Our data-centre customers keep sending someone out at night just to power-cycle one hung server. I want a switched power strip that hangs upright at the back of a 42U rack and takes no rack units: 20 C13 and 4 C19 outlets, each switched separately over the network and each showing whether it's on. It runs on one 230 V, 16 A feed through a 3 m cord with an IEC 60309 plug; the breaker is upstream. It should measure the input current and show it on a small screen. Ports are Ethernet, a sensor, serial in and out (all RJ45) and USB-A. If its own electronics die, no server may drop, and after a mains failure the outlets should come back as they were. Own draw under 8 W, please.

It hangs in two rack keyholes 1,555.75 mm apart, which pass a 12.5 mm head and take a 6.3 mm neck in sheet up to 2 mm thick. The rack gives us 1,867 mm of height including the cord entry, 65 mm of width and 85 mm of depth over everything but the plugs. Keep it under 7 kg without the cord, and let it carry 250 N downwards, its own weight included. Plugs should need 10 to 60 N to pull out. One person must be able to take the unplugged strip off the rack without tools, and we must be able to change the controller from the aisle while the outlets stay live. No finger may reach mains, then or ever. It's indoors, up to 45 °C, and the rack's bonding strap needs an M5 point.

We'll make 4,000 a year. We have the usual rack-equipment set-up: machining, moulding, electronics, sheet metal, extrusion, casting and pressing, in house or close by, plus catalogue suppliers.

**Design reasoning**

## What the rack and the feed demand

The strip passes 230 V x 16 A = 3,680 W. Three loads matter mechanically: 250 N down the strip, possibly all on one hanger; 60 N on any outlet as a plug comes out; and the same push going in, at mid-span between hangers 1,555.75 mm apart.

Two demands shape the electrics. A dead controller must leave every outlet as it was, and the controller must come out while mains is live around it.

## Choices that set the layout

| Question | Chosen | Weighed against it | Why the other loses |
|---|---|---|---|
| Switch | latching relay per outlet | ordinary relay | 24 coils at about 0.4 W hold 9.6 W, over the 8 W limit, and drop out when the supply fails |
| | | triac | about 1 V x 16 A = 16 W of heat in a closed case |
| Where relays sit | one board behind each bank of 12 | one central board | leads of up to about 780 mm to the far outlets, 24 of them in one channel |
| Outlet wiring | shared neutral and earth wires, one live lead each | bought outlets with three leads each | 72 leads instead of 24 |
| Housing | folded steel channel and cover | aluminium extrusion | 25 windows to mill in each, 100,000 a year |

The banks are centred 406 and 1,435 mm from the cord end, so both halves of the rack have outlets near. The controller sits between them, at 825.5 mm.

## Stacking 62 mm of depth

Counting back from the front face: the outlets end at 22.1 mm, their contact tails at 32.3 mm, and the relay board lies from 36.2 to 37.8 mm. That leaves 23 mm to the inside of the cover for the relays and the slack of the outlet leads.

Each lead is pushed onto its outlet's tab through a window in the board, so a relay board comes off without unsoldering.

## A housing stiff enough to plug into

The channel is 1.2 mm steel, 55 mm wide and 62 mm deep. Counting its two sides alone, I = 2 x 1.2 x 62³ / 12 = 47,700 mm⁴. A 60 N push at mid-span bends it 60 x 1,555.75³ / (48 x 210,000 x 47,700) = 0.5 mm.

The cover's flanges fit inside with 0.35 mm a side for two coats of powder and bend scatter. Seven M3 screws a side hold it. Their 3.6 mm holes leave 0.3 mm a side for the scatter of a row 1,696 mm long, though a countersunk head that sits off centre stands proud by as much.

Two headed buttons screw into the cover and drop into the keyholes. With 250 N on one button and no help from its clamped washer, the M4 thread root sees 250 N x 3.6 mm / 3.04 mm³ = 296 MPa. Drawn C10C yields at some 300 MPa and has too little carbon to harden. So the buttons are of 23MnB4, a boron steel, hardened and tempered to class 8.8: 640 / 296 = 2.2 times the stress, at the cost of a heat treatment.

## Outlets that hold a plug and stay in the sheet

Flange, well and boss are one moulding. Two snap tongues catch by 0.6 mm behind the sheet. The largest plug shroud leaves only 0.25 mm a side in the well, so the tongues cannot bend free while it is in.

Each contact has two fingers 1.2 mm apart. A 2 mm pin spreads each by 0.4 mm. I estimate 14 N a finger in a C13 and 15 N in a C19. Six fingers at friction 0.17 to 0.45 then give 14 to 38 N and 15 to 41 N.

Neutral and earth tails are threaded onto 2.5 mm copper wire and soldered. At 16 A the wire carries 16 / 4.91 = 3.3 A/mm².

## Taking the controller out with mains on

The fascia carries the controller board, screen, ports and keys as one unit. Six tongues with sloped catches hold it. Two hooks in its 4 x 2 mm slots draw it out, at an estimated 150 N, on the slack of its cables.

Through the open window, the nearest relay board is 118 mm away and the supply's transformer about 100 mm. A test finger reaches 80 mm, but the window also lets in part of a hand, which reaches further. So an insulating wall closes the channel on each side of the window, screwed to two standoffs. Its two slots, open toward the cover, take the cables and let the controller's slack run through. The wider one is 10.5 mm, too narrow for the 12 mm test finger, and the nearest relay board lies 90 mm behind its wall. The mains cables that cross behind the window are sheathed and tied down.

## Materials and processes

| Pieces | Material | Process, and what it asks |
|---|---|---|
| Channel, cover, end plates | DC01 steel, 1.2 mm | turret punch, press brake, stud weld, powder coat: one thickness, one 1.8 mm bend radius, earth points masked |
| Outlets | PA6 V0 | injection mould with two slides: 0.5° draft, cored boss, slits beside the tongues |
| Caps | PA6 V0 | two-plate mould: no undercuts |
| Contacts | phosphor bronze, 0.8 mm, tinned | progressive die: inside radius of 1.6 mm |
| Bus wires | copper, tinned | straightened and cut: straight runs |
| Liners | PC V0 film, 0.5 mm | steel-rule die: flat |
| Fascia | PC-ABS V0 | mould with a slide along each long side |
| Walls beside the controller | PC-ABS V0 | two-plate mould: 0.5° draft, slots open at one end |
| Keys; light pipes | PC-ABS V0; clear PC | two-plate moulds |
| Mounting buttons | 23MnB4 steel, class 8.8, zinc plated | cold headed, thread rolled, hardened and tempered |
| Boards | FR4 | etched, placed, soldered |

Bought: relays, LEDs and the boards' other small parts (not drawn), the 15 W supply, current transformer, display, jacks, switches, gland, cord and plug, terminals, splices, ties, weld studs and fasteners.

## Order of assembly

1. Weld standoffs and earth studs, coat, and press in the clinch nuts.
2. Put three contacts in each outlet, lay on the cap and hot-stake its four pegs. Snap the outlets in, then fit light pipes and liners.
3. Thread the neutral and earth wires in endways, two of the four through the channel's open ends, and solder them.
4. Fit the relay boards and push on the 24 leads. Add the meter board, the supply and the two walls.
5. Build the controller aside and snap it in.
6. Fit both end plates, the cord and the earth rings, then lay the cables into the walls' slots and tie down the long mains ones.
7. Bond and close the cover. Add the buttons and the M5 bonding screw.

## Check against the brief

| Target | Verdict |
|---|---|
| 20 C13 and 4 C19, switched and lit separately | provided: 24 relays, 24 lamps; to be tested. The relays aren't in the model yet: the type chosen must fit under the lead loops, which leave 17 mm above the board |
| 230 V, 16 A, 3 m cord, IEC 60309 plug | cord and plug met; 16 A at 45 °C to be tested for temperature rise, above all at the C19 live tabs, with 16 / (3.4 x 0.8) = 5.9 A/mm² beside their holes |
| Input current on a screen | provided: current transformer, meter board and display; to be tested |
| Four RJ45 ports and USB-A | met |
| Outlets keep their state | expected of the latching relays; to be proved by pulling the supply |
| Under 8 W | about 4 W estimated; to be tested |
| Height 1,867 mm | met: 1,767 mm with the gland, leaving 100 mm for the cord's bend and the 12 mm lift |
| Width 65 mm | met: 55 mm plus the coat |
| Depth 85 mm | met: 81 mm from button head to bonding screw, leaving 4 mm for the strap's lug |
| Keyholes | met: 12.5 mm heads, 6.3 mm necks, 2.5 mm of room for the sheet |
| Under 7 kg | about 5.5 kg estimated, of which channel and cover are 4 kg; to be weighed |
| 250 N downwards | to be tested: 296 MPa on one button, against the 640 MPa at which class 8.8 yields |
| Plugs 10 to 60 N | to be tested: 14 to 41 N estimated |
| Off the rack without tools | met: it lifts about 12 mm and draws off by hand. The bonding strap's M5 screw would need a screwdriver if it had a cross recess, so it is a knurled thumb screw, with a head 11.5 mm high; its bond at hand torque is to be tested |
| Controller changed live | met by layout, with the walls named in the next row; the 150 N pull, and how freely the slack runs through the walls' slots, are to be tested |
| No finger on mains | met by layout: walls on both sides of the controller's window stop a hand, and their slots, 10.5 mm at most, stop the 12 mm test finger, as do the outlets' pin openings, 7.1 x 3.1 mm at most; to be tested with that finger |
| M5 bonding point | met |
| 4,000 a year | not shown yet: the soldering below sets the pace, and its time per joint and number of stations must be worked out before release |

The trade-offs I accept:

- Neutral and earth need 48 joints soldered by iron in each strip, 192,000 a year, and a single outlet cannot be changed without unsoldering.
- Channel and cover are too long to tumble, so their edges are brushed by hand.
- The tied mains cables cover the supply and one earth stud, so they must come off before either can be serviced.
- The second bank is fed through the first bank's wires, so a break there also cuts off the second.
- The strip has no breaker of its own and relies on the one upstream.

design.py (build123d, millimetres) builds the pieces and their assembly, and ends with product, the parts list, where each made piece names the folder of its shop programs. Its other words: bodies: what moves as one, the first standing still; joins: how the copies of a body hold; joints: a tree, each at 0 in the pose drawn; cables: drawn only; order: each copy with the way it comes from, and how far; show: about six seconds of the product at work; stands: false if it is held, hung or bolted down; mounted: what a wall, door or bench holds; in_place: wound, tied or threaded where it sits; yearly: how many are made in a year; spec: the ratings, loads, sizes and flows of such a product; tools: tool points with their payload. Part 1 of 2:

FILE: design.py
"""Switched Zero U rack PDU: 230 V, 16 A, 20 C13 and 4 C19 outlets. It lies on its back, the cord at x = 0."""
from math import cos, radians, sin
from types import SimpleNamespace as Sizes

from build123d import *


# Housing. Depths count from the front face.
LENGTH, WIDTH, DEPTH = 1738, 55, 62
SHEET, BEND_R = 1.2, 1.8
CORNER = SHEET + BEND_R
EDGE_BREAK = 0.2  # the channel's rim and the cover's ends are brushed before the coat
FIT = 0.35  # room for two coats and the scatter of the bends; the screws spring the channel's sides in
INNER = WIDTH - 2 * (SHEET + FIT)  # over the flanges of cover and end plates
COVER_FLANGE, END_FLANGE = 18, 14
COVER_START, RELIEF = END_FLANGE + 1, 1.5  # where the cover's flanges begin, and the slot before them
COVER_SCREW_X, COVER_SCREW_Z, COVER_SCREWS = 21, 12, 7
END_SCREW_X, END_SCREW_Z = 9, 20
END_LOW, END_TOP = SHEET, DEPTH - SHEET - FIT
CLEAR_M3, SINK, COLLAR = 3.6, 5, 1.1  # clearance hole (ISO 273 coarse, for the long rows), countersink, height of the tapped collars
CASE_SCREW, CASE_HEAD = 5, 0.85  # length, and height of the undercut head
CLINCH_HOLE = {4: 5.4, 5: 6.4}
EARTH_SCREW = (20, 17)
# Earth studs: x, y, and the way in which each of its rings points.
EARTH_STUDS = [(36, -9, [0]), (44, 9, [180]), (700, 4, [180]), (955, -12, [180, -60]), (1695, 4, [180, 0])]
COVER_STUD, PLATE_STUD = (1110, -12), (-16, 50)
TOOTHED_T, SPACER_T, RING_T, RING_BARREL, SPRING_T = 0.7, 1.6, 0.8, 9, 0.9  # the stack on a stud
GLAND_HOLE, GLAND_Z, CORD = 20.4, DEPTH / 2, 10  # M20 x 1.5, with room for the coat
BUTTON_SPAN = 35 * 44.45  # rack keyholes 35 U apart
BUTTON = Sizes(head=12.5, head_h=2.5, neck=6.3, neck_h=2.5, thread=4, thread_l=6, pitch=0.7, key=4, key_depth=2)  # for keyholes that take a 1/4 inch peg
SHOULDER = BUTTON.head_h + BUTTON.neck_h
BACK = SHOULDER + 0.8  # a washer lies under the neck
FACE = BACK + DEPTH
PLUG_X, PLUG_R = -380, 28  # the 3 m cord is drawn short

# Outlets: sizes are (along, across) the strip. Earth lies toward the cord, live toward +y.
BANKS = (406, 1435)
PITCH, C19_X, OUTLET_Y = 30.5, 172, 3.5
C13 = Sizes(  # IEC 60320 C13, sheet F; the well takes a C14 shroud of up to 22.5 x 30.5
    flange=(28, 36), well=(23, 31), boss=(15.8, 23), deep=18, chamfer=5, radius=1.5, pin=4, wall=(-2.8, 2), tongue=2,
    earth=(-2, 0, 0), neutral=(2, -7, 180), live=(2, 7, 0),
    cores=[(5.2, 0, 2.6, 5.2), (-3.6, 5.6, 2.6, 2.6), (-5, -5.3, 2.1, 2.1)], corners=[(-10.5, -14.5), (-10.5, 14.5)])
C19 = Sizes(  # IEC 60320 C19, sheet J; the well takes a C20 shroud of up to 26.5 x 34.5
    flange=(34, 40), well=(27, 35), boss=(20, 28), deep=20, chamfer=0, radius=3.5, pin=6, wall=(-3, 3.6), tongue=0,
    earth=(-4, 0, 90), neutral=(4, -6.5, -90), live=(4, 6.5, 90),
    cores=[(4.4, 0, 7.4, 3.4), (-4.2, -8.2, 7.4, 6.8), (-4.2, 9.7, 7.4, 3.8)], corners=[])
PIN, FLANGE_T, SHELL, FLOOR, SNAP_PLAY, DRAFT = 2, 4, 1.1, 1.4, 0.2, 0.5
OUTLET_BACK, OUTLET_FACE = 19, 2.5  # the depth of the back, and the wall in front of the contacts
CAP = Sizes(t=2, pad=2)
PEG = Sizes(d=2.5, hole=2.7, proud=4, head=4.4, high=1.1, edge=2.3, apart=10)  # four are hot-staked over each cap
SEAT = OUTLET_BACK - CAP.pad  # the contacts stand on the cap's pads; their tips lie over 5 behind the outlet's face
ROOT_R = 0.5  # inside corners of mouldings
RIB, CRUSH = 0.4, 0.1  # width of crush ribs, and how far they stand into what they grip
TONGUE = Sizes(w=9, slit=1.2, top=SHEET + 0.25, root=13, barb=0.8)
CONTACT = Sizes(t=0.8, r=1.6, gap=4.1, play=0.15, foot=4.7, root=5.7, finger=8.5, lean=10.5, tip=1.8, flare=30)
EYE, EYE_TURN, EYE_DEPTH, EYE_ASIDE = 2 * CONTACT.r, 270, 29.5, 0.7  # the bus runs through an eye in each tail
TAB, TAB_GRIP, TAB_DEPTH, TAB_LEAD = 4.8, 6.4, 32, 0.8  # IEC 61210 tab 4.8 x 0.8
BUS_D, BUS_HALF, SPLICE = 2.5, 198, 26
BUS_DEPTH, BUS_ASIDE = EYE_DEPTH + (EYE - BUS_D) / 2, (CONTACT.gap - EYE) / 2
EARTH_Y, NEUTRAL_Y, LIVE_Y = OUTLET_Y + BUS_ASIDE, OUTLET_Y + C13.neutral[1] - BUS_ASIDE, 21.5
C13_XS = [(i - 4.5) * PITCH for i in range(10)]
BANK = [(C19, -C19_X), *[(C13, x) for x in C13_XS], (C19, C19_X)]
LAMP_Y, LAMP_END, PIPE_HOLE = -17, 151, 2.4
LAMP_XS = [-LAMP_END, *C13_XS, LAMP_END]

# Boards. Meter board and supply hang with their parts toward the cover.
PCB, PCB_HOLE, POST_HOLE, LEAD_HOLE = 1.6, 3.2, 3.7, 1  # the wider holes take up the scatter of welded standoffs
RELAY_BOARD, RELAY_DEPTH = (428, 49), SHEET + 35
RELAY_HOLES = [(s * x, y) for s in (-1, 1) for x, y in ((2 * PITCH, -16.3), (209, -16.3), (209, 12))]
TAB_WINDOW, LINK_HOLE, LINK_Y = (11, 7), 2.4, 1  # each relay's lead is pushed onto its outlet's tab through a window
LOOP_R, LOOP_DEPTH, LOOP_SPREAD = 10.5, 56.5, 25  # the lead's slack lies in a loop between the next relay and the cover
FEED, FEED_PITCH, RELAY_HEADER = (196, 15.5), 7.5, (190, -16)  # at both ends
LINER, LINER_R, LINER_DEPTH = (RELAY_BOARD[0], 24, 0.5), 2, 31.5
METER_X, METER_BOARD, HUNG_DEPTH = 122, (130, 46), SHEET + 12
METER_HOLES = [(x, y) for x in (-60, 60) for y in (-16, 16)]
CT_AT, CT_SIZE, CT_EYE, CT_LEADS = (-48, 4), (12, 24, 26), 14, [(0, s * 7.5, LEAD_HOLE) for s in (-1, 1)]
MAINS_IN, MAINS_OUT, MAINS_PITCH, SUPPLY_PLUG, METER_HEADER = -20, -6, 9.52, (44, 13), (22, -17)
SUPPLY_X, SUPPLY_PLUGS, SUPPLY_PITCH = 1030, 32, 7.92  # its mains side lies beyond a finger's reach from the controller's window
SUPPLY_HOLES = [(x, y) for x in (-31.5, 31.5) for y in (-16.5, 16.5)]

# The long mains runs are sheathed cables, tied down
TRUNK, PAIR, TIE_T = 9, 5.5, 1  # 2 x 2.5 mm2 from bank to bank, 2 x 0.75 mm2 to the supply
TIE_XS, TIE_Y = (-165, PITCH, 165), -21.8  # round the edge of the first relay board
HARNESS_XS, HARNESS_Y, TIE_EYE = (670, 725, 925, 1075, 1165), 4, 12.5  # each tie is screwed to a standoff

# Insulating walls on both sides of the controller's window keep a hand from the mains beyond
WALL_XS, WALL = (711, 915.3), Sizes(t=2.6, across=48.4, front=11.7, rear=46.8, ledge=(9, 33), ledge_y=-4)
WALL_HOLES = [(5, -16.5), (5, 8.5)]
WALL_SLOTS = [(-13, 8.5, 26), (HARNESS_Y, TRUNK + 1.5, RELAY_DEPTH - 0.7)]  # y, width, depth where it begins; a test finger is 12 thick

# Controller: places count from the fascia's middle.
FASCIA_X, FASCIA, FASCIA_T = 825.5, (178, 46), 2
SKIRT, SKIRT_T, JACK = (174, 42.4), 1.6, (16.5, 16, 16.5)
CONTROL_DEPTH = JACK[2] - FASCIA_T
CONTROL_BOARD = (173, 41.5)
WINDOW_PLAY = 0.4  # round what stands on the board and shows in the fascia
FASCIA_TONGUES, FASCIA_RAMP = (-69, 0, 69), 0.45  # the catches slope, and let go at about 50 N a pair
BOSSES = [(x, y) for x in (-77, 4.5, 79) for y in (-14.5, 14.5)]
SCREEN_X, SCREEN = -26, (45, 33)
KEY_D, KEYS = 10, [(-60.5, 11, 14), (-60.5, -11, 10)]  # x, y, length across
USB_X, USB, RESET, STATUS = 12, (6, 14, 16), (12, -13), (-83, 0)
PRY_SLOTS, PRY_SLOT = [(-82.5, -13), (-82.5, 13)], (4, 2)  # for the hooks that pull the controller out
JACKS = [(29.5, -11, 180), (29.5, 11, 180), (53, -11, 0), (53, 11, 0)]  # RS485 in and out, sensor, network
SWITCHES = [KEYS[0][:2], KEYS[1][:2], RESET]
SWITCH_H, SWITCH_STEM, KEY_TRAVEL = 13, 3.5, 0.25
# Leads: x, y, hole. The last two of a port are the legs of its shell.
JACK_LEADS = [(-3.5 - 2.54 * (i % 2), 1.27 * (i - 3.5), LEAD_HOLE) for i in range(8)] + [(-1, s * 7.75, 1.6) for s in (-1, 1)]
JACK_PEGS = [(2.85, s * 11.43 / 2, PCB_HOLE) for s in (-1, 1)]
USB_LEADS = [(1.35, y, LEAD_HOLE) for y in (-3.5, -1, 1, 3.5)] + [(-1.35, s * 6.57, 1.6) for s in (-1, 1)]
SWITCH_LEADS = [(x, y, LEAD_HOLE) for y in (-2.25, 2.25) for x in (-3.25, 3.25)]
DISPLAY_ROW = 23
DISPLAY_LEADS = [(-DISPLAY_ROW, 2.54 * (i - 3.5), LEAD_HOLE) for i in range(8)] + [(DISPLAY_ROW, s * 8.89, LEAD_HOLE) for s in (-1, 1)]
CONTROL_HEADERS = [(-77, 0), (41.25, 0)]  # to each bank; the meter hangs on the first
CONTROL_POWER, CONTROL_EARTH = (41.25, -13.5), (41.8, 13.5)

UP = (Align.CENTER, Align.CENTER, Align.MIN)
DOWN = (Align.CENTER, Align.CENTER, Align.MAX)
COVER_XS = [COVER_SCREW_X + i * (LENGTH - 2 * COVER_SCREW_X) / (COVER_SCREWS - 1) for i in range(COVER_SCREWS)]
END_XS = [END_SCREW_X, LENGTH - END_SCREW_X]
BUTTON_XS = [(LENGTH - BUTTON_SPAN) / 2, (LENGTH + BUTTON_SPAN) / 2]
SIDE_SCREWS = [(x, COVER_SCREW_Z) for x in COVER_XS] + [(x, END_SCREW_Z) for x in END_XS]
OUTLETS = [(kind, bank + x) for bank in BANKS for kind, x in BANK]
LAMPS = [(bank + x, LAMP_Y) for bank in BANKS for x in LAMP_XS]
LONG_POSTS = [(bank + x, y) for bank in BANKS for x, y in RELAY_HOLES] + [(x, HARNESS_Y + TIE_EYE) for x in HARNESS_XS]
SHORT_POSTS = [(METER_X + x, y) for x, y in METER_HOLES] + [(SUPPLY_X + x, y) for x, y in SUPPLY_HOLES] + [
    (wall + x, y) for wall in WALL_XS for x, y in WALL_HOLES]


def grown(size, by):
    return size[0] + 2 * by, size[1] + 2 * by


def spot(x, y, angle=0):
    return Location((x, y, 0), angle)


def strip(points, t, r):
    """The section of bent sheet, t thick, about a middle line; r is the inside radius."""
    with BuildSketch() as section:
        with BuildLine():
            FilletPolyline(*points, radius=r + t / 2)
        trace(line_width=t)
    return section.sketch


def u_section(width, height, t=SHEET, r=BEND_R):
    side = (width - t) / 2
    return strip([(-side, height), (-side, t / 2), (side, t / 2), (side, height)], t, r)


def sunk_holes(places):
    """Countersunk M3 holes; each place lies on the sheet's outer face, z outward."""
    with BuildPart() as holes:
        with Locations(*places):
            Cone(CLEAR_M3 / 2, SINK / 2, (SINK - CLEAR_M3) / 2, align=DOWN)
            Cylinder(CLEAR_M3 / 2, SHEET, align=DOWN)
    return holes.part


def with_collars(sheet, places):
    """Drawn collars, tapped M3; each place lies on the sheet's outer face, z outward."""
    with BuildPart() as tapped:
        add(sheet)
        with Locations(*places):
            Cylinder((3 + SHEET) / 2, SHEET + COLLAR, align=DOWN)
            Cylinder(3 / 2, SHEET + COLLAR, align=DOWN, mode=Mode.SUBTRACT)
    return tapped.part


def on_sides(places, width):
    return [Pos(x, s * width / 2, z) * Rot(-90 * s, 0, 0) for x, z in places for s in (-1, 1)]


def cutout(kind):
    return grown(kind.well, SHELL + SNAP_PLAY)


def face_holes():
    """Round holes in the front face: {diameter: places}."""
    return {PIPE_HOLE: LAMPS, CLINCH_HOLE[5]: [EARTH_SCREW]}


def make_channel():
    with BuildPart() as channel:
        with BuildSketch(Plane((0, 0, DEPTH), x_dir=(0, -1, 0), z_dir=(1, 0, 0))):
            add(u_section(WIDTH, DEPTH))
        extrude(amount=LENGTH)
        rim = channel.faces().filter_by(Axis.X) + channel.faces().group_by(Axis.Z)[0]
        chamfer(rim.edges(), EDGE_BREAK)
        with BuildSketch(Plane.XY.offset(DEPTH)):
            for kind in (C13, C19):
                with Locations(*[(x, OUTLET_Y) for k, x in OUTLETS if k is kind]):
                    Rectangle(*cutout(kind))
            with Locations((FASCIA_X, 0)):
                Rectangle(*grown(SKIRT, SNAP_PLAY))
            for d, places in face_holes().items():
                with Locations(*places):
                    Circle(d / 2)
        extrude(amount=-SHEET, mode=Mode.SUBTRACT)
        add(sunk_holes(on_sides(SIDE_SCREWS, WIDTH)), mode=Mode.SUBTRACT)
    return channel.part


def make_cover():
    with BuildPart() as cover:
        with BuildSketch(Plane.YZ.offset(COVER_START)):
            add(u_section(INNER, COVER_FLANGE))
        extrude(amount=LENGTH - 2 * COVER_START)
        with Locations((LENGTH / 2, 0)):
            Box(LENGTH, INNER - 2 * CORNER, SHEET, align=UP)
            with GridLocations(LENGTH - COVER_START + RELIEF, 0, 2, 1):  # full width under the end plates
                Box(COVER_START - RELIEF, INNER, SHEET, align=UP)
        ends = cover.faces().filter_by(Axis.X).sort_by(Axis.X)
        chamfer(ends[0].edges() + ends[-1].edges(), EDGE_BREAK)
        with Locations(*[(x, 0) for x in BUTTON_XS]):
            Cylinder(CLINCH_HOLE[4] / 2, SHEET, align=UP, mode=Mode.SUBTRACT)
        add(sunk_holes([Pos(x, 0) * Rot(180, 0, 0) for x in END_XS]), mode=Mode.SUBTRACT)
    return with_collars(cover.part, on_sides([(x, COVER_SCREW_Z) for x in COVER_XS], INNER))


def make_blind_end_plate():
    """Its outer face lies at x = 0; two flanges lie on the channel's sides, one on the cover."""
    low, flat = END_LOW + CORNER, INNER - 2 * CORNER
    with BuildPart() as plate:
        with BuildSketch(Plane.XY.offset(low)):
            add(u_section(INNER, END_FLANGE), rotation=-90)
        extrude(amount=END_TOP - BEND_R - low)
        with BuildSketch(Plane.XZ):
            foot = END_LOW + SHEET / 2
            add(strip([(SHEET / 2, END_TOP), (SHEET / 2, foot), (END_FLANGE, foot)], SHEET, BEND_R))
        extrude(amount=flat / 2, both=True)
    return with_collars(plate.part, [*on_sides([(END_SCREW_X, END_SCREW_Z)], INNER), Pos(END_SCREW_X, 0, END_LOW) * Rot(180, 0, 0)])


def make_cord_end_plate():
    with BuildPart() as plate:
        add(make_blind_end_plate())
        with BuildSketch(Plane.YZ):
            with Locations((0, GLAND_Z)):
                Circle(GLAND_HOLE / 2)
        extrude(amount=SHEET, mode=Mode.SUBTRACT)
    return plate.part


def make_mounting_button():
    with BuildPart() as button:
        Cylinder(BUTTON.head / 2, BUTTON.head_h, align=UP)
        fillet(button.edges().filter_by(GeomType.CIRCLE), 0.5)
        Cylinder(BUTTON.neck / 2, SHOULDER, align=UP)
        Cylinder((BUTTON.thread - 0.65 * BUTTON.pitch) / 2, SHOULDER + BUTTON.pitch, align=UP)  # the thread's run-out
        with Locations((0, 0, SHOULDER + BUTTON.pitch)):
            Cylinder(BUTTON.thread / 2, BUTTON.thread_l - BUTTON.pitch, align=UP)
        with BuildSketch():
            RegularPolygon(BUTTON.key / 2, 6, major_radius=False)
        extrude(amount=BUTTON.key_depth, mode=Mode.SUBTRACT)
    return button.part


def with_tongues(body, xs, width, wall, ramp=0):
    """Frees snap tongues in both long walls; they stand on their lower ends and catch behind the sheet."""
    side = width / 2
    with BuildPart() as snapped:
        add(body)
        for plane in (Plane.XZ.offset(side + 1), Plane.XZ.offset(wall + 0.6 - side)):
            with BuildSketch(plane):
                with Locations(*[(x, -TONGUE.root) for x in xs]):
                    Rectangle(TONGUE.w + 2 * TONGUE.slit, TONGUE.root, align=(Align.CENTER, Align.MIN))
                    Rectangle(TONGUE.w, TONGUE.root - TONGUE.top, align=(Align.CENTER, Align.MIN), mode=Mode.SUBTRACT)
            extrude(amount=-wall - 1.6, mode=Mode.SUBTRACT)
        for x in xs:
            with BuildSketch(Plane.YZ.offset(x)):
                Polygon((side + SNAP_PLAY, -TONGUE.top), (side - 0.5, -TONGUE.top), (side - 0.5, -8),
                        (side + TONGUE.barb, -2.2 - ramp), (side + TONGUE.barb, -TONGUE.top - ramp), align=None)
                mirror(about=Plane.YZ)
            extrude(amount=TONGUE.w / 2, both=True)
    return snapped.part


def keyed(kind, size):
    """An outlet's outline at one of its sizes; the C13 is chamfered on the earth side."""
    with BuildSketch() as outline:
        Rectangle(*size)
        if kind.chamfer:
            chamfer(outline.vertices().group_by(Axis.X)[0], kind.chamfer + 0.29 * (size[0] - kind.boss[0]))
        fillet(outline.vertices(), kind.radius)
    return outline.sketch


def poles(kind):
    return [spot(*pole) for pole in (kind.earth, kind.neutral, kind.live)]


def foot_plan(kind, grow):
    """A contact's U-shaped foot, seen from the front."""
    start, end = kind.wall[0], kind.wall[1] + CONTACT.r + CONTACT.t
    return Pos((start + end) / 2, 0) * Rectangle(*grown((end - start, CONTACT.gap + 2 * CONTACT.t), grow), mode=Mode.PRIVATE)


def pegs(kind):
    return GridLocations(kind.well[0] + 2 * (SHELL - PEG.edge), PEG.apart, 2, 2)


def pockets(kind):
    """Room for the contacts in an outlet's back, and cores that keep its walls even."""
    with BuildPart() as room:
        with BuildSketch(Plane.XY.offset(-OUTLET_BACK)):
            add([pole * foot_plan(kind, CONTACT.play) for pole in poles(kind)])
            for x, y, *size in kind.cores:
                with Locations((x, y)):
                    Rectangle(*size)
        extrude(amount=OUTLET_BACK + FLANGE_T - OUTLET_FACE, taper=DRAFT)
        with BuildSketch(Plane.XY.offset(CONTACT.foot - SEAT)):  # a rib on each foot takes the pull of the plug
            with Locations(*[pole * Pos(kind.wall[1] + CONTACT.r + CONTACT.t, 0) for pole in poles(kind)]):
                Rectangle(3 * CONTACT.t, 2)
        extrude(amount=OUTLET_BACK, taper=-DRAFT, mode=Mode.SUBTRACT)
        for place in kind.corners:  # under the flange
            with Locations(place):
                Cone(1.8, 1.6, FLANGE_T - 1.5, align=UP)
    return room.part


def well(kind):
    with BuildPart() as room:
        with BuildSketch(Plane.XY.offset(FLANGE_T)):
            add(keyed(kind, kind.well))
        extrude(amount=-kind.deep, taper=DRAFT)
        fillet(room.faces().sort_by(Axis.Z)[0].edges(), ROOT_R)
    return room.part


def boss(kind):
    with BuildPart() as solid:
        with BuildSketch(Plane.XY.offset(FLANGE_T - kind.deep)):
            add(keyed(kind, kind.boss))
        extrude(amount=kind.deep, taper=DRAFT)
    return solid.part


def make_outlet(kind, staked=True):
    """Flange, well and boss are one moulding; z = 0 lies on the channel's face."""
    shell, floor = grown(kind.well, SHELL), FLANGE_T - kind.deep - FLOOR
    with BuildPart() as body:
        with BuildSketch():
            RectangleRounded(*kind.flange, 1.5)
        extrude(amount=FLANGE_T, taper=2)
        with BuildSketch():
            add(keyed(kind, shell))
        extrude(amount=floor, taper=DRAFT)
        add(well(kind), mode=Mode.SUBTRACT)
        add(boss(kind))
        with BuildSketch(Plane.XY.offset(floor)):
            add(keyed(kind, kind.boss))
        extrude(amount=-OUTLET_BACK - floor, taper=DRAFT)
        add(pockets(kind), mode=Mode.SUBTRACT)
        with BuildSketch(Plane.XY.offset(floor)):
            with pegs(kind):
                Circle(PEG.d / 2)
        extrude(amount=-OUTLET_BACK - CAP.t - floor - (0 if staked else PEG.proud), taper=DRAFT)
        if staked:
            with Locations((0, 0, -OUTLET_BACK - CAP.t)), pegs(kind):
                Cylinder(PEG.head / 2, PEG.high, align=DOWN)
        with BuildSketch(Plane.XY.offset(FLANGE_T)):  # funnels for the pins
            with Locations(*poles(kind)):
                Rectangle(kind.pin + 1.1, PIN + 1.1)
        extrude(amount=-OUTLET_FACE, taper=8, mode=Mode.SUBTRACT)
    return with_tongues(body.part, [kind.tongue], shell[1], SHELL)


def make_cap(kind):
    """It closes the outlet's back. Its pads reach into the pockets, which makes the creepage between poles over 3."""
    start, end = kind.wall
    with BuildPart() as cap:
        with BuildSketch():
            RectangleRounded(kind.well[0] + 2 * SHELL, kind.boss[1], kind.radius)
            with pegs(kind):
                Circle(PEG.hole / 2, mode=Mode.SUBTRACT)
        extrude(amount=CAP.t, taper=DRAFT)
        with BuildSketch(Plane.XY.offset(CAP.t)):
            add([pole * foot_plan(kind, 0) for pole in poles(kind)])
        extrude(amount=CAP.pad)
        with BuildSketch():  # windows for the tails
            with Locations(*[pole * Pos((start + end) / 2, BUS_ASIDE) for pole in poles(kind)]):
                Rectangle(*grown((end - start, EYE + 2 * CONTACT.t), CONTACT.play))
        extrude(amount=CAP.t + CAP.pad, mode=Mode.SUBTRACT)
    return cap.part

def finger_line():
    """The middle line of a contact's wall and finger: foot, root, throat, tip."""
    y, z = (CONTACT.gap + CONTACT.t) / 2, CONTACT.root
    throat = (y - CONTACT.finger * sin(radians(CONTACT.lean)), z + CONTACT.finger * cos(radians(CONTACT.lean)))
    tip = (throat[0] + CONTACT.tip * sin(radians(CONTACT.flare)), throat[1] + CONTACT.tip * cos(radians(CONTACT.flare)))
    return [(y, 0), (y, z), throat, tip]


def tail_outline(kind, live):
    """The flat part of a contact's tail: a tab for the live lead, or the way to the bus."""
    start, end = kind.wall
    if live:
        start, tip = end - TAB, SEAT - TAB_DEPTH
        return [(start, 0), (start, tip + TAB_LEAD), (start + TAB_LEAD, tip), (end - TAB_LEAD, tip), (end, tip + TAB_LEAD), (end, 0)]
    tip = SEAT - EYE_DEPTH - (kind is C19) * (EYE / 2 + 1.2)
    return [(start, 0), (start, tip), (end, tip), (end, 0)]


def tail_hole(kind, live):
    """A tab's hole for the terminal's dimple, or the hole in a C19 tail, which stands across the bus: diameter, place."""
    return (1.4, (kind.wall[1] - TAB / 2, SEAT - TAB_DEPTH + TAB_GRIP / 2)) if live else (EYE, (EYE_ASIDE, SEAT - EYE_DEPTH - 0.1))

def make_contact(kind, live):
    """Two fingers on a U-shaped foot, 1.2 apart for a pin of 2: each presses with 14 N in a C13, 15 N in a C19."""
    start, end = kind.wall
    with BuildPart() as contact:
        with BuildSketch(Plane.YZ.offset(start)):
            add(strip(finger_line(), CONTACT.t, CONTACT.r))
            mirror(about=Plane.YZ)
        extrude(amount=end - start)
        with BuildSketch():
            with Locations((end + CONTACT.r + CONTACT.t, 0)):
                add(u_section(CONTACT.gap + 2 * CONTACT.t, kind.pin, CONTACT.t, CONTACT.r), rotation=90)
        extrude(amount=CONTACT.foot)
        with BuildSketch(Plane.XZ.offset(-CONTACT.gap / 2)):
            Polygon(*tail_outline(kind, live), align=None)
            if live or kind is C19:
                hole, place = tail_hole(kind, live)
                with Locations(place):
                    Circle(hole / 2, mode=Mode.SUBTRACT)
        extrude(amount=-CONTACT.t)
        if kind is C13 and not live:  # this tail lies along the bus, and curls round it
            with BuildSketch(Plane.YZ.offset(start)):
                with BuildLine():
                    CenterArc((BUS_ASIDE, SEAT - EYE_DEPTH), CONTACT.r + CONTACT.t / 2, 0, -EYE_TURN)
                trace(line_width=CONTACT.t)
            extrude(amount=end - start)
    return contact.part


def make_c13_outlet(): return make_outlet(C13)
def make_c19_outlet(): return make_outlet(C19)
def make_c13_cap(): return make_cap(C13)
def make_c19_cap(): return make_cap(C19)
def make_c13_bus_contact(): return make_contact(C13, False)
def make_c19_bus_contact(): return make_contact(C19, False)
def make_c13_live_contact(): return make_contact(C13, True)
def make_c19_live_contact(): return make_contact(C19, True)


def make_bus_wire():
    with BuildPart() as bus:
        Cylinder(BUS_D / 2, 2 * BUS_HALF, rotation=(0, 90, 0))
    return bus.part


def make_liner():
    with BuildPart() as liner:
        with BuildSketch():
            RectangleRounded(*LINER[:2], LINER_R)
        extrude(amount=LINER[2])
    return liner.part


def make_light_pipe(board_depth=RELAY_DEPTH):
    """It ends 2 over the board, clear of its LED, and holds in its hole by crush ribs."""
    shank, rib, end = PIPE_HOLE / 2 - 0.15, PIPE_HOLE / 2 + CRUSH, 2 - board_depth
    with BuildPart() as pipe:
        with BuildSketch(Plane.XZ):
            Polygon((0, end), (shank - 0.25, end), (shank, 0), (1.6, 0), (1.5, 0.6), (0, 0.6), align=None)
        revolve(axis=Axis.Z)
        for angle in (0, 60, 120):
            with BuildSketch(Plane.XZ.rotated((0, 0, angle))):
                Polygon((-rib, 0), (-rib, -2), (-0.8, -4), (0.8, -4), (rib, -2), (rib, 0), align=None)
            extrude(amount=RIB / 2, both=True)
    return pipe.part


def make_status_pipe(): return make_light_pipe(CONTROL_DEPTH + FASCIA_T)


def fascia_hollow():
    with BuildPart() as room:
        with BuildSketch(Plane.XY.offset(-CONTROL_DEPTH)):
            RectangleRounded(*grown(SKIRT, -SKIRT_T), 0.8)
        extrude(amount=CONTROL_DEPTH, taper=DRAFT)
        fillet(room.faces().sort_by(Axis.Z)[-1].edges(), ROOT_R)
    return room.part


def key_outline(across, grow=0):
    with BuildSketch() as outline:
        if across > KEY_D:
            SlotOverall(across + 2 * grow, KEY_D + 2 * grow, rotation=90)
        else:
            Circle(KEY_D / 2 + grow)
    return outline.sketch


def make_fascia():
    with BuildPart() as fascia:
        with BuildSketch():
            RectangleRounded(*FASCIA, 3)
        extrude(amount=FASCIA_T, taper=2)
        fillet(fascia.faces().sort_by(Axis.Z)[-1].edges(), 0.5)
        with BuildSketch():  # skirt
            RectangleRounded(*SKIRT, 2)
        extrude(amount=-CONTROL_DEPTH, taper=DRAFT)
        add(fascia_hollow(), mode=Mode.SUBTRACT)
        with BuildSketch():  # screw bosses
            with Locations(*BOSSES):
                Circle(3)
        extrude(amount=-CONTROL_DEPTH, taper=DRAFT)
        with BuildSketch(Plane.XY.offset(-CONTROL_DEPTH)):
            with Locations(*BOSSES):
                Circle(2.35 / 2)
        extrude(amount=CONTROL_DEPTH, taper=DRAFT, mode=Mode.SUBTRACT)
        with BuildSketch(Plane.XY.offset(-ROOT_R)):
            with Locations((SCREEN_X, 0)):
                Rectangle(*grown(SCREEN, WINDOW_PLAY))
            with Locations(*[(x, y) for x, y, _ in JACKS]):
                Rectangle(*grown(JACK, WINDOW_PLAY))
            with Locations((USB_X, 0)):
                Rectangle(*grown(USB, WINDOW_PLAY))
            for x, y, across in KEYS:
                with Locations((x, y)):
                    add(key_outline(across, WINDOW_PLAY))
            with Locations(RESET, STATUS):
                Circle(PIPE_HOLE / 2)
            with Locations(*PRY_SLOTS):
                Rectangle(*PRY_SLOT)
        extrude(amount=ROOT_R + FASCIA_T, mode=Mode.SUBTRACT)
    return with_tongues(fascia.part, FASCIA_TONGUES, SKIRT[1], SKIRT_T, FASCIA_RAMP)


def make_key(across):
    """z = 0 lies on top of the switch's stem; the rim stays 0.6 behind the fascia."""
    top = CONTROL_DEPTH - SWITCH_H + FASCIA_T + 0.7
    with BuildPart() as key:
        with BuildSketch():
            add(key_outline(across))
        extrude(amount=top, taper=1)
        fillet(key.faces().sort_by(Axis.Z)[-1].edges(), 0.8)
        with BuildSketch():
            add(key_outline(across, 0.9))
        extrude(amount=0.9)
        with BuildSketch():
            add(key_outline(across, -1.1))
        extrude(amount=top - 1.5, taper=1, mode=Mode.SUBTRACT)
        with BuildSketch(Plane.XY.offset(top - 1.5)):  # socket for the stem
            Circle(2.8)
        extrude(amount=-top - 1.5, taper=1)
        with BuildSketch():  # it grips by crush ribs
            Circle(SWITCH_STEM / 2 + 0.1)
            with PolarLocations(SWITCH_STEM / 2 - CRUSH, 6):
                Rectangle(1, RIB, align=(Align.MIN, Align.CENTER), mode=Mode.SUBTRACT)
        extrude(amount=-3, mode=Mode.SUBTRACT)
        Cylinder(1.25, top - 1.5, align=UP, mode=Mode.SUBTRACT)
    return key.part


def make_scroll_key(): return make_key(KEYS[0][2])
def make_select_key(): return make_key(KEYS[1][2])


def make_window_wall():
    """z = 0 lies on the standoffs that carry its ledge, the front toward +z. Cables are laid into its slots from the rear."""
    with BuildPart() as wall:
        for reach in (WALL.front, -WALL.rear):
            with BuildSketch():
                Rectangle(WALL.t, WALL.across)
            extrude(amount=reach, taper=DRAFT)
        with BuildSketch():
            with Locations((0, WALL.ledge_y)):
                Rectangle(*WALL.ledge, align=(Align.MIN, Align.CENTER))
        extrude(amount=-PCB, taper=DRAFT)
        with Locations(*WALL_HOLES):
            Cylinder(POST_HOLE / 2, 3 * PCB, mode=Mode.SUBTRACT)
        for y, wide, depth in WALL_SLOTS:
            with BuildSketch(Plane.XY.offset(-WALL.rear)):
                with Locations((0, y)):
                    Rectangle(2 * WALL.t, wide)
            extrude(amount=WALL.rear + HUNG_DEPTH - depth, taper=DRAFT, mode=Mode.SUBTRACT)
    return wall.part


def tabs():
    """Where the live tabs of a bank stand."""
    return [Pos(x, OUTLET_Y) * spot(*kind.live) * Pos(kind.wall[1] - TAB / 2, (CONTACT.gap + CONTACT.t) / 2) for kind, x in BANK]


def link_holes():
    return [(tab.position.X, LINK_Y, LINK_HOLE) for tab in tabs()]


def tie_holes():
    return [(x, TIE_Y + (PAIR + TIE_T) / 2, PCB_HOLE) for x in TIE_XS]


def control_parts():
    """The large parts of the controller board: (place, leads)."""
    return [*[(spot(*jack), JACK_LEADS + JACK_PEGS) for jack in JACKS], (spot(USB_X, 0), USB_LEADS), (spot(SCREEN_X, 0), DISPLAY_LEADS),
            *[(spot(*switch), SWITCH_LEADS) for switch in SWITCHES]]


def bare_board(size, screws, screw_hole, parts=(), windows=()):
    with BuildPart() as board:
        with BuildSketch():
            Rectangle(*size)
            with Locations(*screws):
                Circle(screw_hole / 2, mode=Mode.SUBTRACT)
            for place, leads in parts:
                for x, y, hole in leads:
                    with Locations(place * Pos(x, y)):
                        Circle(hole / 2, mode=Mode.SUBTRACT)
            for place in windows:
                with Locations(place):
                    SlotOverall(*TAB_WINDOW, mode=Mode.SUBTRACT)
        extrude(amount=PCB)
    return board.part


def make_relay_board(): return bare_board(RELAY_BOARD, RELAY_HOLES, POST_HOLE, [(Pos(), link_holes() + tie_holes())], tabs())
def make_meter_board(): return bare_board(METER_BOARD, METER_HOLES, POST_HOLE, [(spot(*CT_AT), CT_LEADS)])
def make_controller_board(): return bare_board(CONTROL_BOARD, BOSSES, PCB_HOLE, control_parts())


# Bought parts

def with_leads(body, leads, play=0.4):
    with BuildPart() as part:
        add(body)
        for x, y, hole in leads:
            with Locations((x, y)):
                Cylinder((hole - play) / 2, PCB + 1.5, align=DOWN)
    return part.part


def make_jack():
    """RJ45 (IEC 60603-7), upright, the latch toward +x."""
    edge = -5.2  # the wall that carries the contacts
    with BuildPart() as jack:
        Box(*JACK, align=UP)
        for along, across, top, deep in ((6.8, 11.9, 0, 8.7), (8.4, 6.3, 0, 11), (11, 4.06, 0, 11), (11, 6.3, 2.4, 11)):
            with Locations((edge + along / 2, 0, JACK[2] - top)):
                Box(along, across, deep - top, align=DOWN, mode=Mode.SUBTRACT)
    return with_leads(with_leads(jack.part, JACK_LEADS), JACK_PEGS, 0.1)


def make_usb_socket():
    """USB-A, upright. The tongue lies toward -x, which puts contact 1 (VBUS) at -y."""
    with BuildPart() as socket:
        Box(*USB, align=UP)
        with BuildSketch(Plane.XY.offset(USB[2])):
            Rectangle(5.12, 12.5)
            with Locations((-1, 0)):
                Rectangle(1.84, 11.1, mode=Mode.SUBTRACT)
        extrude(amount=-8.9, mode=Mode.SUBTRACT)
    return with_leads(socket.part, USB_LEADS)


def make_display():
    with BuildPart() as display:
        with Locations((0, 0, CONTROL_DEPTH - WINDOW_PLAY)):
            Box(*grown(SCREEN, 2), 4, align=DOWN)
            Box(*SCREEN, FASCIA_T, align=UP)  # cover glass
        with GridLocations(2 * DISPLAY_ROW, 0, 2, 1):
            Box(2.5, 20.3, CONTROL_DEPTH - WINDOW_PLAY - 4, align=UP)  # pin strips
    return with_leads(display.part, DISPLAY_LEADS)


def make_switch():
    with BuildPart() as body:
        Box(6, 6, 3.5, align=UP)
        with Locations(*[lead[:2] for lead in SWITCH_LEADS]):
            Box(0.7, 0.7, 1.3, align=UP)
        with Locations((0, 0, 2.7 - KEY_TRAVEL)):
            Cylinder(SWITCH_STEM / 2 + 0.1, 2, align=UP, mode=Mode.SUBTRACT)
    return with_leads(body.part, SWITCH_LEADS)


def make_switch_stem():
    with BuildPart() as stem:
        with Locations((0, 0, SWITCH_H)):
            Cylinder(SWITCH_STEM / 2, SWITCH_H - 2.7, align=DOWN)
    return stem.part


def make_current_transformer():
    with BuildPart() as case:
        with BuildSketch(Plane.YZ):
            Rectangle(CT_SIZE[1], CT_EYE, align=(Align.CENTER, Align.MIN))
            with Locations((0, CT_EYE)):
                Circle(CT_SIZE[1] / 2)
                Circle(4.5, mode=Mode.SUBTRACT)
        extrude(amount=CT_SIZE[0] / 2, both=True)
    return with_leads(case.part, CT_LEADS)


def make_supply_board():
    with BuildPart() as board:
        add(bare_board((70, 40), SUPPLY_HOLES, PCB_HOLE))
        with Locations((7, 0)):
            Box(1.5, 28, PCB, align=UP, mode=Mode.SUBTRACT)  # between mains and output
    return board.part


def make_supply_coils():
    with BuildPart() as coils:
        with Locations((7, 1.6, 11.8)):  # transformer
            Box(14, 22.4, 16.3)
            Box(19.6, 12, 20.4)
        with Locations((-18.9, -8, PCB)):
            Box(9.1, 9.6, 14.3, align=UP)  # choke
    return coils.part


def make_supply_capacitors():
    with BuildPart() as cans:
        with Locations((-11.2, 8, PCB)):
            Cylinder(5.95, 19.2, align=UP)
        with Locations((21.7, 6.8, PCB), (21.7, -6.8, PCB)):
            Cylinder(3.85, 15.1, align=UP)
    return cans.part


def make_supply_plugs():
    """Mains at -x on two bare pins; 12 V at +x in a small shrouded header, which the mains plug doesn't fit."""
    with BuildPart() as plugs:
        with Locations((-SUPPLY_PLUGS, 0, PCB)):
            Box(6, 12, 3, align=UP)
            with Locations((2.5, 0)):
                Box(1, 12, 8.4, align=UP)  # latch wall
            with GridLocations(0, SUPPLY_PITCH, 1, 2):
                Box(1.1, 1.1, 9.4, align=UP)
        with Locations((SUPPLY_PLUGS, 0, PCB)):
            Box(5.75, 7.4, 7, align=UP)
            with Locations((0, 0, 2)):
                Box(4.2, 5.9, 5, align=UP, mode=Mode.SUBTRACT)
            with GridLocations(0, 2.5, 1, 2):
                Box(0.64, 0.64, 6.5, align=UP)
    return plugs.part


def turned(*points):
    with BuildPart() as part:
        with BuildSketch(Plane.XZ):
            Polygon(*points, align=None)
        revolve(axis=Axis.Z)
    return part.part


def make_ring(bore, outside, thick):
    return turned((bore / 2, 0), (outside / 2, 0), (outside / 2, thick), (bore / 2, thick))


def make_nut(bore, flats, high):
    with BuildPart() as nut:
        with BuildSketch():
            RegularPolygon(flats / 2, 6, major_radius=False)
        extrude(amount=high)
        r, c = 0.6 * flats, 0.06 * flats
        add(turned((bore / 2, 0), (flats / 2, 0), (r, c), (r, high - c), (flats / 2, high), (bore / 2, high)), mode=Mode.INTERSECT)
    return nut.part


def with_cross(screw, top, size):
    with BuildPart() as part:
        add(screw)
        with BuildSketch(Plane.XY.offset(top)):
            Rectangle(size, size / 4)
            Rectangle(size / 4, size)
        extrude(amount=-size / 2, mode=Mode.SUBTRACT)
    return part.part


def make_pan_screw(d, length, head, high):
    with BuildPart() as screw:
        Cylinder(head / 2, high, align=UP)
        fillet(screw.edges().sort_by(Axis.Z)[-1], high / 2)
        Cylinder(d / 2, length, align=DOWN)
    return with_cross(screw.part, high, 0.9 * d)


def make_case_screw():
    head = [(1.5, -CASE_HEAD), (SINK / 2 - CASE_HEAD, -CASE_HEAD), (SINK / 2, 0), (0, 0)]
    return with_cross(turned((0, -CASE_SCREW), (1.5, -CASE_SCREW), *head), 0, 2.2)


def make_thumb_screw():
    """Knurled, M5 x 10: the rack's bonding strap comes off by hand."""
    with BuildPart() as screw:
        add(turned((0, -10), (2.5, -10), (2.5, 0), (5, 0), (5, 7.5), (9.5, 7.5), (10, 8), (10, 11), (9.5, 11.5), (0, 11.5)))
        with PolarLocations(10, 36):
            Box(0.8, 0.8, 30, mode=Mode.SUBTRACT)
    return screw.part


def make_standoff(depth):
    """Tapped weld stud, flanged as ISO 13918 IT: it leaves no mark on the front face. A slim gun nose reaches it beside the wall."""
    length = depth - SHEET
    return turned((0, 0), (3.25, 0), (3.25, 0.8), (2.5, 0.8), (2.5, length), (1.5, length), (1.5, length - 6.5), (0, length - 6.5))


def make_stud(): return turned((0, 0), (2.75, 0), (2.75, 0.75), (2.5, 1), (1.77, 1), (1.77, 2), (2, 2), (2, 10), (0, 10))


def make_clinch_nut(d, outside):
    shank = CLINCH_HOLE[d] / 2
    return turned((d / 2, -0.9), (shank, -0.9), (shank, 0), (outside / 2, 0), (outside / 2, 2), (d / 2, 2))


def make_toothed_washer(bore, outside):
    with BuildPart() as washer:
        add(make_ring(bore, outside, TOOTHED_T))
        with PolarLocations(outside / 2, 10):
            Box(outside / 5, 0.6, 2, mode=Mode.SUBTRACT)
    return washer.part


def make_spring_washer():
    with BuildPart() as washer:
        add(make_ring(4.6, 7.6, SPRING_T))
        with Locations((3, 0)):
            Box(2, 0.3, 2, mode=Mode.SUBTRACT)
    return washer.part


def make_ring_terminal():
    """The long tongue leaves room for a socket on the nut."""
    with BuildPart() as terminal:
        add(make_ring(4.3, 9.5, RING_T))
        with Locations((3, 0)):
            Box(RING_BARREL - 4, 3.4, RING_T, align=(Align.MIN, Align.CENTER, Align.MIN))
        with Locations(Pos(RING_BARREL - 2, 0, 2) * Rot(0, 90, 0)):
            add(make_ring(2.4, 4, 4.8))
    return terminal.part


def make_ring_sleeve(): return Pos(RING_BARREL - 0.8, 0, 2) * Rot(0, 90, 0) * make_ring(4.06, 4.9, 10.5)


def make_push_on():
    """z = 0 lies at the tab's tip, the lead toward +z."""
    with BuildPart() as terminal:
        Box(5.8, 2.4, TAB_GRIP, align=DOWN)
        Box(TAB, CONTACT.t, TAB_GRIP, align=DOWN, mode=Mode.SUBTRACT)
        add(turned((0, 0), (1.2, 0), (1.9, 2), (1.9, 7), (1.2, 7), (1.2, 2), (0, 2)))
    return terminal.part


def make_push_on_sleeve():
    with BuildPart() as sleeve:
        with Locations((0, 0, 2)):
            Box(7.2, 3.8, TAB_GRIP + 3, align=DOWN)
            Box(5.8, 2.4, TAB_GRIP + 3, align=DOWN, mode=Mode.SUBTRACT)
            Cylinder(5 / 2, 10, align=UP)
        Cylinder(3.8 / 2, 12, align=UP, mode=Mode.SUBTRACT)
    return sleeve.part


def make_splice():
    """As crimped: z = 0 lies on the bus's end, the core toward +z."""
    return turned((BUS_D / 2, -7), (2.5, -7), (2.5, 8), (1, 8), (1, 1), (0, 1), (0, 0), (BUS_D / 2, 0))


def make_splice_sleeve(): return Pos(0, 0, -SPLICE / 2) * make_ring(5, 6.4, SPLICE)


def make_tie(wide, high, strap, eye=0):
    """Drawn tight round cables that run along x and are `wide` by `high`; `eye` is the way to its screw."""
    with BuildPart() as tie:
        with BuildSketch(Plane.YZ):
            for grow, mode in ((TIE_T, Mode.ADD), (0, Mode.SUBTRACT)):
                with Locations((0, high - wide / 2)):
                    Circle(wide / 2 + grow, mode=mode)
                    Rectangle(wide + 2 * grow, high - wide / 2 + grow, align=(Align.CENTER, Align.MAX), mode=mode)
        extrude(amount=strap / 2, both=True)
        with Locations((0, wide / 2, PCB)):
            Box(strap + 2, 4, 4, align=(Align.CENTER, Align.MIN, Align.MIN))  # head
        if eye:
            with BuildSketch():
                with Locations((0, wide / 2)):
                    Rectangle(8, eye - wide / 2, align=(Align.CENTER, Align.MIN))
                with Locations((0, eye)):
                    Circle(4)
                    Circle(POST_HOLE / 2, mode=Mode.SUBTRACT)
            extrude(amount=PCB)
    return tie.part


def make_gland_body():
    with BuildPart() as body:
        add(turned((6.9, -8), (10, -8), (10, 3), (10.5, 3), (10.5, 22), (8.6, 22), (8.6, 12), (6.9, 12)))
        add(make_ring(14, 26, 1.5))
        with Locations((0, 0, 1.5)):
            add(make_nut(14, 24, 5))
    return body.part


def make_gland_seal():
    return turned((CORD / 2, 12), (8.6, 12), (8.6, 23), (6, 27), (CORD / 2, 27))


def make_gland_cap():
    with BuildPart() as cap:
        with BuildSketch(Plane.XZ):
            with BuildLine():
                Polyline((7.5, 29), (6, 29), (6, 27), (8.6, 23), (10.5, 22), (10.5, 12), (11.8, 12), (11.8, 23))
                RadiusArc((11.8, 23), (7.5, 29), -9)
            make_face()
        revolve(axis=Axis.Z)
        with Locations((0, 0, 12)):
            add(make_nut(21, 24, 10))
    return cap.part


def make_plug():  # IEC 60309 16 A 2P+E
    with BuildPart() as plug:
        add(turned((CORD / 2, 0), (13, 0), (16, 22), (22, 30), (25, 90), (PLUG_R, 90), (PLUG_R, 96), (21.75, 96),
                   (21.75, 132), (19, 132), (19, 96), (0, 96), (0, 30), (CORD / 2, 30)))
        with Locations((22.5, 0, 96)):
            Box(4, 5, 30, align=UP)  # the key, at the earth pin
    return plug.part

def make_plug_pins():
    with BuildPart() as pins:
        for angle, d in ((0, 7), (120, 5), (240, 5)):
            with Locations(Rot(0, 0, angle) * Pos(17.5 / 2, 0, 96)):
                Cylinder(d / 2, 35, align=UP)
        fillet(pins.edges().filter_by(GeomType.CIRCLE).group_by(Axis.Z)[-1], 1.5)
    return pins.part


# Assembly

def at(x, y, depth=0):
    return Pos(x, y, FACE - depth)


def hung(x, y, depth=0):
    return at(x, y, depth) * Rot(180, 0, 0)


def outlets(kind):
    return [at(x, OUTLET_Y) for k, x in OUTLETS if k is kind]


def seats(kind, *poles):
    return [outlet * Pos(0, 0, -SEAT) * spot(*pole) for outlet in outlets(kind) for pole in poles]


def copies(piece, places):
    return [place * piece for place in places]


housing = Pos(0, 0, BACK)
plates = [housing, housing * spot(LENGTH, 0, 180)]
earths = [*[(hung(x, y, SHEET), ways) for x, y, ways in EARTH_STUDS], (housing * Pos(*COVER_STUD, SHEET), [180]),
          *[(plate * Pos(SHEET, *PLATE_STUD) * Rot(0, 90, 0), [90]) for plate in plates]]
rings = [stud * Pos(0, 0, TOOTHED_T + SPACER_T + n * RING_T) * Rot(0, 0, way) for stud, ways in earths for n, way in enumerate(ways)]
push_ons = [at(bank, 0, TAB_DEPTH) * tab * Rot(180, 0, 0) for bank in BANKS for tab in tabs()]
BUS_ENDS = [(0, NEUTRAL_Y, -1), (0, NEUTRAL_Y, 1), (0, EARTH_Y, 1), (1, NEUTRAL_Y, -1), (1, EARTH_Y, 1)]  # bank, bus, end
splices = [at(BANKS[bank] + end * BUS_HALF, y, BUS_DEPTH) * Rot(0, 90 * end, 0) for bank, y, end in BUS_ENDS]
supply = hung(SUPPLY_X, 0, HUNG_DEPTH) * Rot(0, 0, 180)

if __name__ == "__main__":
    control = at(FASCIA_X, 0, CONTROL_DEPTH)
    gland = housing * Pos(0, 0, GLAND_Z) * Rot(0, -90, 0)
    plug = Pos(PLUG_X, 0, PLUG_R) * Rot(0, -90, 0)

    case_screws = on_sides(SIDE_SCREWS, WIDTH) + [Pos(x, 0) * Rot(180, 0, 0) for x in END_XS]
    board_screws = [hung(*p, RELAY_DEPTH + PCB) for p in LONG_POSTS] + [hung(*p, HUNG_DEPTH + PCB) for p in SHORT_POSTS]
    buses = [at(x, y, BUS_DEPTH) for x in BANKS for y in (EARTH_Y, NEUTRAL_Y)] + [at(x, LIVE_Y, RELAY_DEPTH - BUS_D / 2) for x in BANKS]
    studs = [stud for stud, _ in earths]
    stacks = [stud * Pos(0, 0, TOOTHED_T + SPACER_T + len(ways) * RING_T) for stud, ways in earths]
    assembly = Compound(children=[
        housing * make_channel(),  # Channel-1
        housing * make_cover(),  # Cover-1
        plates[0] * make_cord_end_plate(),  # Cord end plate-1
        plates[1] * make_blind_end_plate(),  # Blind end plate-1
        *copies(make_case_screw(), [housing * p for p in case_screws]),  # Case screw
        *copies(make_mounting_button(), [Pos(x, 0) for x in BUTTON_XS]),  # Mounting button
        *copies(make_ring(4.3, 9, BACK - SHOULDER), [Pos(x, 0, SHOULDER) for x in BUTTON_XS]),  # Button washer
        *copies(make_clinch_nut(4, 7.9), [housing * Pos(x, 0, SHEET) for x in BUTTON_XS]),  # Cover nut
        *copies(make_c13_outlet(), outlets(C13)),  # C13 outlet
        *copies(make_c19_outlet(), outlets(C19)),  # C19 outlet
        *copies(Pos(0, 0, -OUTLET_BACK - CAP.t) * make_c13_cap(), outlets(C13)),  # C13 cap
        *copies(Pos(0, 0, -OUTLET_BACK - CAP.t) * make_c19_cap(), outlets(C19)),  # C19 cap
        *copies(make_c13_bus_contact(), seats(C13, C13.earth, C13.neutral)),  # C13 bus contact
        *copies(make_c19_bus_contact(), seats(C19, C19.earth, C19.neutral)),  # C19 bus contact
        *copies(make_c13_live_contact(), seats(C13, C13.live)),  # C13 live contact
        *copies(make_c19_live_contact(), seats(C19, C19.live)),  # C19 live contact
        *copies(make_bus_wire(), buses),  # Bus wire
        *copies(make_splice(), splices),  # Splice
        *copies(make_splice_sleeve(), splices),  # Splice sleeve
        *copies(make_push_on(), push_ons),  # Push-on terminal
        *copies(make_push_on_sleeve(), push_ons),  # Push-on sleeve
        *copies(make_tie(PAIR, PCB + PAIR, 2.5), [hung(BANKS[0] + x, TIE_Y, RELAY_DEPTH) * Rot(0, 0, 180) for x in TIE_XS]),  # Cable tie
        *copies(make_tie(TRUNK, PAIR + TRUNK, 3.6, TIE_EYE), [hung(x, HARNESS_Y, RELAY_DEPTH) * Rot(0, 0, 180) for x in HARNESS_XS]),  # Harness tie
        *copies(make_light_pipe(), [at(*p) for p in LAMPS]),  # Light pipe
        *copies(make_liner(), [at(x, WIDTH / 2 - SHEET, LINER_DEPTH) * Rot(90, 0, 0) for x in BANKS]),  # Liner
        *copies(make_standoff(RELAY_DEPTH), [hung(*p, SHEET) for p in LONG_POSTS]),  # Long standoff
        *copies(make_standoff(HUNG_DEPTH), [hung(*p, SHEET) for p in SHORT_POSTS]),  # Short standoff
        *copies(make_pan_screw(3, 6, 5.6, 2.4), board_screws),  # Board screw
        *copies(make_relay_board(), [at(x, 0, RELAY_DEPTH + PCB) for x in BANKS]),  # Relay board
        hung(METER_X, 0, HUNG_DEPTH) * make_meter_board(),  # Meter board-1
        hung(METER_X, 0, HUNG_DEPTH + PCB) * spot(*CT_AT) * make_current_transformer(),  # Current transformer-1
        supply * make_supply_board(),  # Power supply board-1
        supply * make_supply_coils(),  # Power supply coils-1
        supply * make_supply_capacitors(),  # Power supply capacitors-1
        supply * make_supply_plugs(),  # Power supply plugs-1
        *copies(make_window_wall(), [at(x, 0, HUNG_DEPTH) for x in WALL_XS]),  # Window wall
        at(FASCIA_X, 0) * make_fascia(),  # Fascia-1
        control * Pos(0, 0, -PCB) * make_controller_board(),  # Controller board-1
        *copies(make_pan_screw(2.9, 9.5, 5.5, 2.4), [hung(FASCIA_X + x, y, CONTROL_DEPTH + PCB) for x, y in BOSSES]),  # Fascia screw
        control * spot(SCREEN_X, 0) * make_display(),  # Display-1
        *copies(make_jack(), [control * spot(*p) for p in JACKS[:3]]),  # Serial jack
        control * spot(*JACKS[3]) * make_jack(),  # Network jack-1
        control * spot(USB_X, 0) * make_usb_socket(),  # USB socket-1
        *copies(make_switch(), [control * spot(*p) for p in SWITCHES]),  # Tactile switch
        *copies(make_switch_stem(), [control * spot(*p) for p in SWITCHES]),  # Switch stem
        control * Pos(*SWITCHES[0], SWITCH_H) * make_scroll_key(),  # Scroll key-1
        control * Pos(*SWITCHES[1], SWITCH_H) * make_select_key(),  # Select key-1
        at(FASCIA_X, 0, -FASCIA_T) * spot(*STATUS) * make_status_pipe(),  # Status pipe-1
        hung(*EARTH_SCREW, SHEET) * make_clinch_nut(5, 8.7),  # Bonding nut-1
        at(*EARTH_SCREW) * make_toothed_washer(5.3, 10),  # Bonding lock washer-1
        at(*EARTH_SCREW, -TOOTHED_T) * make_ring(5.3, 15, 1),  # Bonding washer-1
        at(*EARTH_SCREW, -TOOTHED_T - 1) * make_thumb_screw(),  # Bonding screw-1
        *copies(make_stud(), studs),  # Earth stud
        *copies(make_toothed_washer(6.4, 11), studs),  # Toothed washer
        *copies(Pos(0, 0, TOOTHED_T) * make_ring(6.4, 12, SPACER_T), studs),  # Spacer washer
        *copies(make_ring_terminal(), rings),  # Earth ring terminal
        *copies(make_ring_sleeve(), rings),  # Earth ring sleeve
        *copies(make_spring_washer(), stacks),  # Spring washer
        *copies(Pos(0, 0, SPRING_T) * make_nut(4, 7, 3.2), stacks),  # Earth nut
        gland * make_gland_body(),  # Gland body-1
        gland * make_gland_seal(),  # Gland seal-1
        gland * make_gland_cap(),  # Gland cap-1
        gland * Pos(0, 0, -SHEET - 6) * make_nut(20, 26, 6),  # Gland locknut-1
        plug * make_plug(),  # Plug-1
        plug * make_plug_pins(),  # Plug pins-1
    ])


def named(name, last, first=1):
    return [f"{name}-{i}" for i in range(first, last + 1)]


def made(name, material, finish, **more):
    return {name: {"folder": name.lower().replace(" ", "_"), "material": material, "finish": finish, **more}}


def bought(name, what, material, finish, grams, **more):
    return {name: {"bought": what, "material": material, "finish": finish, "grams": grams, **more}}


def thread(male, d, pitch, start, end):
    return [{"male": male, "d": d, "pitch": pitch, "from": [0, 0, start], "to": [0, 0, end]}]


def put(names, way, travel):
    return {"put": names if isinstance(names, list) else [names], "from": way, "travel": travel}


def earth_steps(n, way):
    """The toothed washer and the spacer lie round the stud's flange, on bare steel."""
    first = sum(len(ways) for _, ways in earths[:n - 1]) + 1
    lugs = [[f"Earth ring terminal-{first + i}", f"Earth ring sleeve-{first + i}"] for i in range(len(earths[n - 1][1]))]
    return [put(layer, way, 65) for layer in (f"Toothed washer-{n}", f"Spacer washer-{n}", *lugs, f"Spring washer-{n}", f"Earth nut-{n}")]


def splice_step(n):
    return put([f"Splice-{n}", f"Splice sleeve-{n}"], [BUS_ENDS[n - 1][2], 0, 0], 15)


def wire(d, colour, *points):
    """Through points (x, y, depth), along +x unless a direction follows."""
    return {"d": d, "finish": f"{colour} plastic", "through": [["frame", [x, y, FACE - depth], list(way or (1, 0, 0))] for x, y, depth, *way in points]}


def outlet_lead(d, x, hole_y, tab_y):
    """From the relay board to a push-on terminal, with the slack to draw the terminal out of its window."""
    c, s = cos(radians(LOOP_SPREAD)), sin(radians(LOOP_SPREAD))
    near, far, rise = hole_y - LOOP_R * s, tab_y + LOOP_R * s, LOOP_DEPTH - LOOP_R
    start, r = x + LOOP_R * c, (far - near) / 2 / c
    return wire(d, "brown", (x, hole_y, RELAY_DEPTH + PCB, *REAR), (x, hole_y, rise, *REAR), (start, near, LOOP_DEPTH, c, -s, 0),
                (start + r * s + r, (near + far) / 2, LOOP_DEPTH, *FAR), (start, far, LOOP_DEPTH, -c, -s, 0),
                (x, tab_y, rise, *FRONT), (x, tab_y, TAB_DEPTH + 7, *FRONT))


def mouth(place, start, end):
    """A wire's point in a terminal, where it runs from `start` toward `end`."""
    (x, y, z), ahead = (place * Pos(*start)).position, (place * Pos(*end)).position
    return round(x, 2), round(y, 2), round(FACE - z, 2), *[round(v, 3) for v in (ahead - Vector(x, y, z)).normalized()]
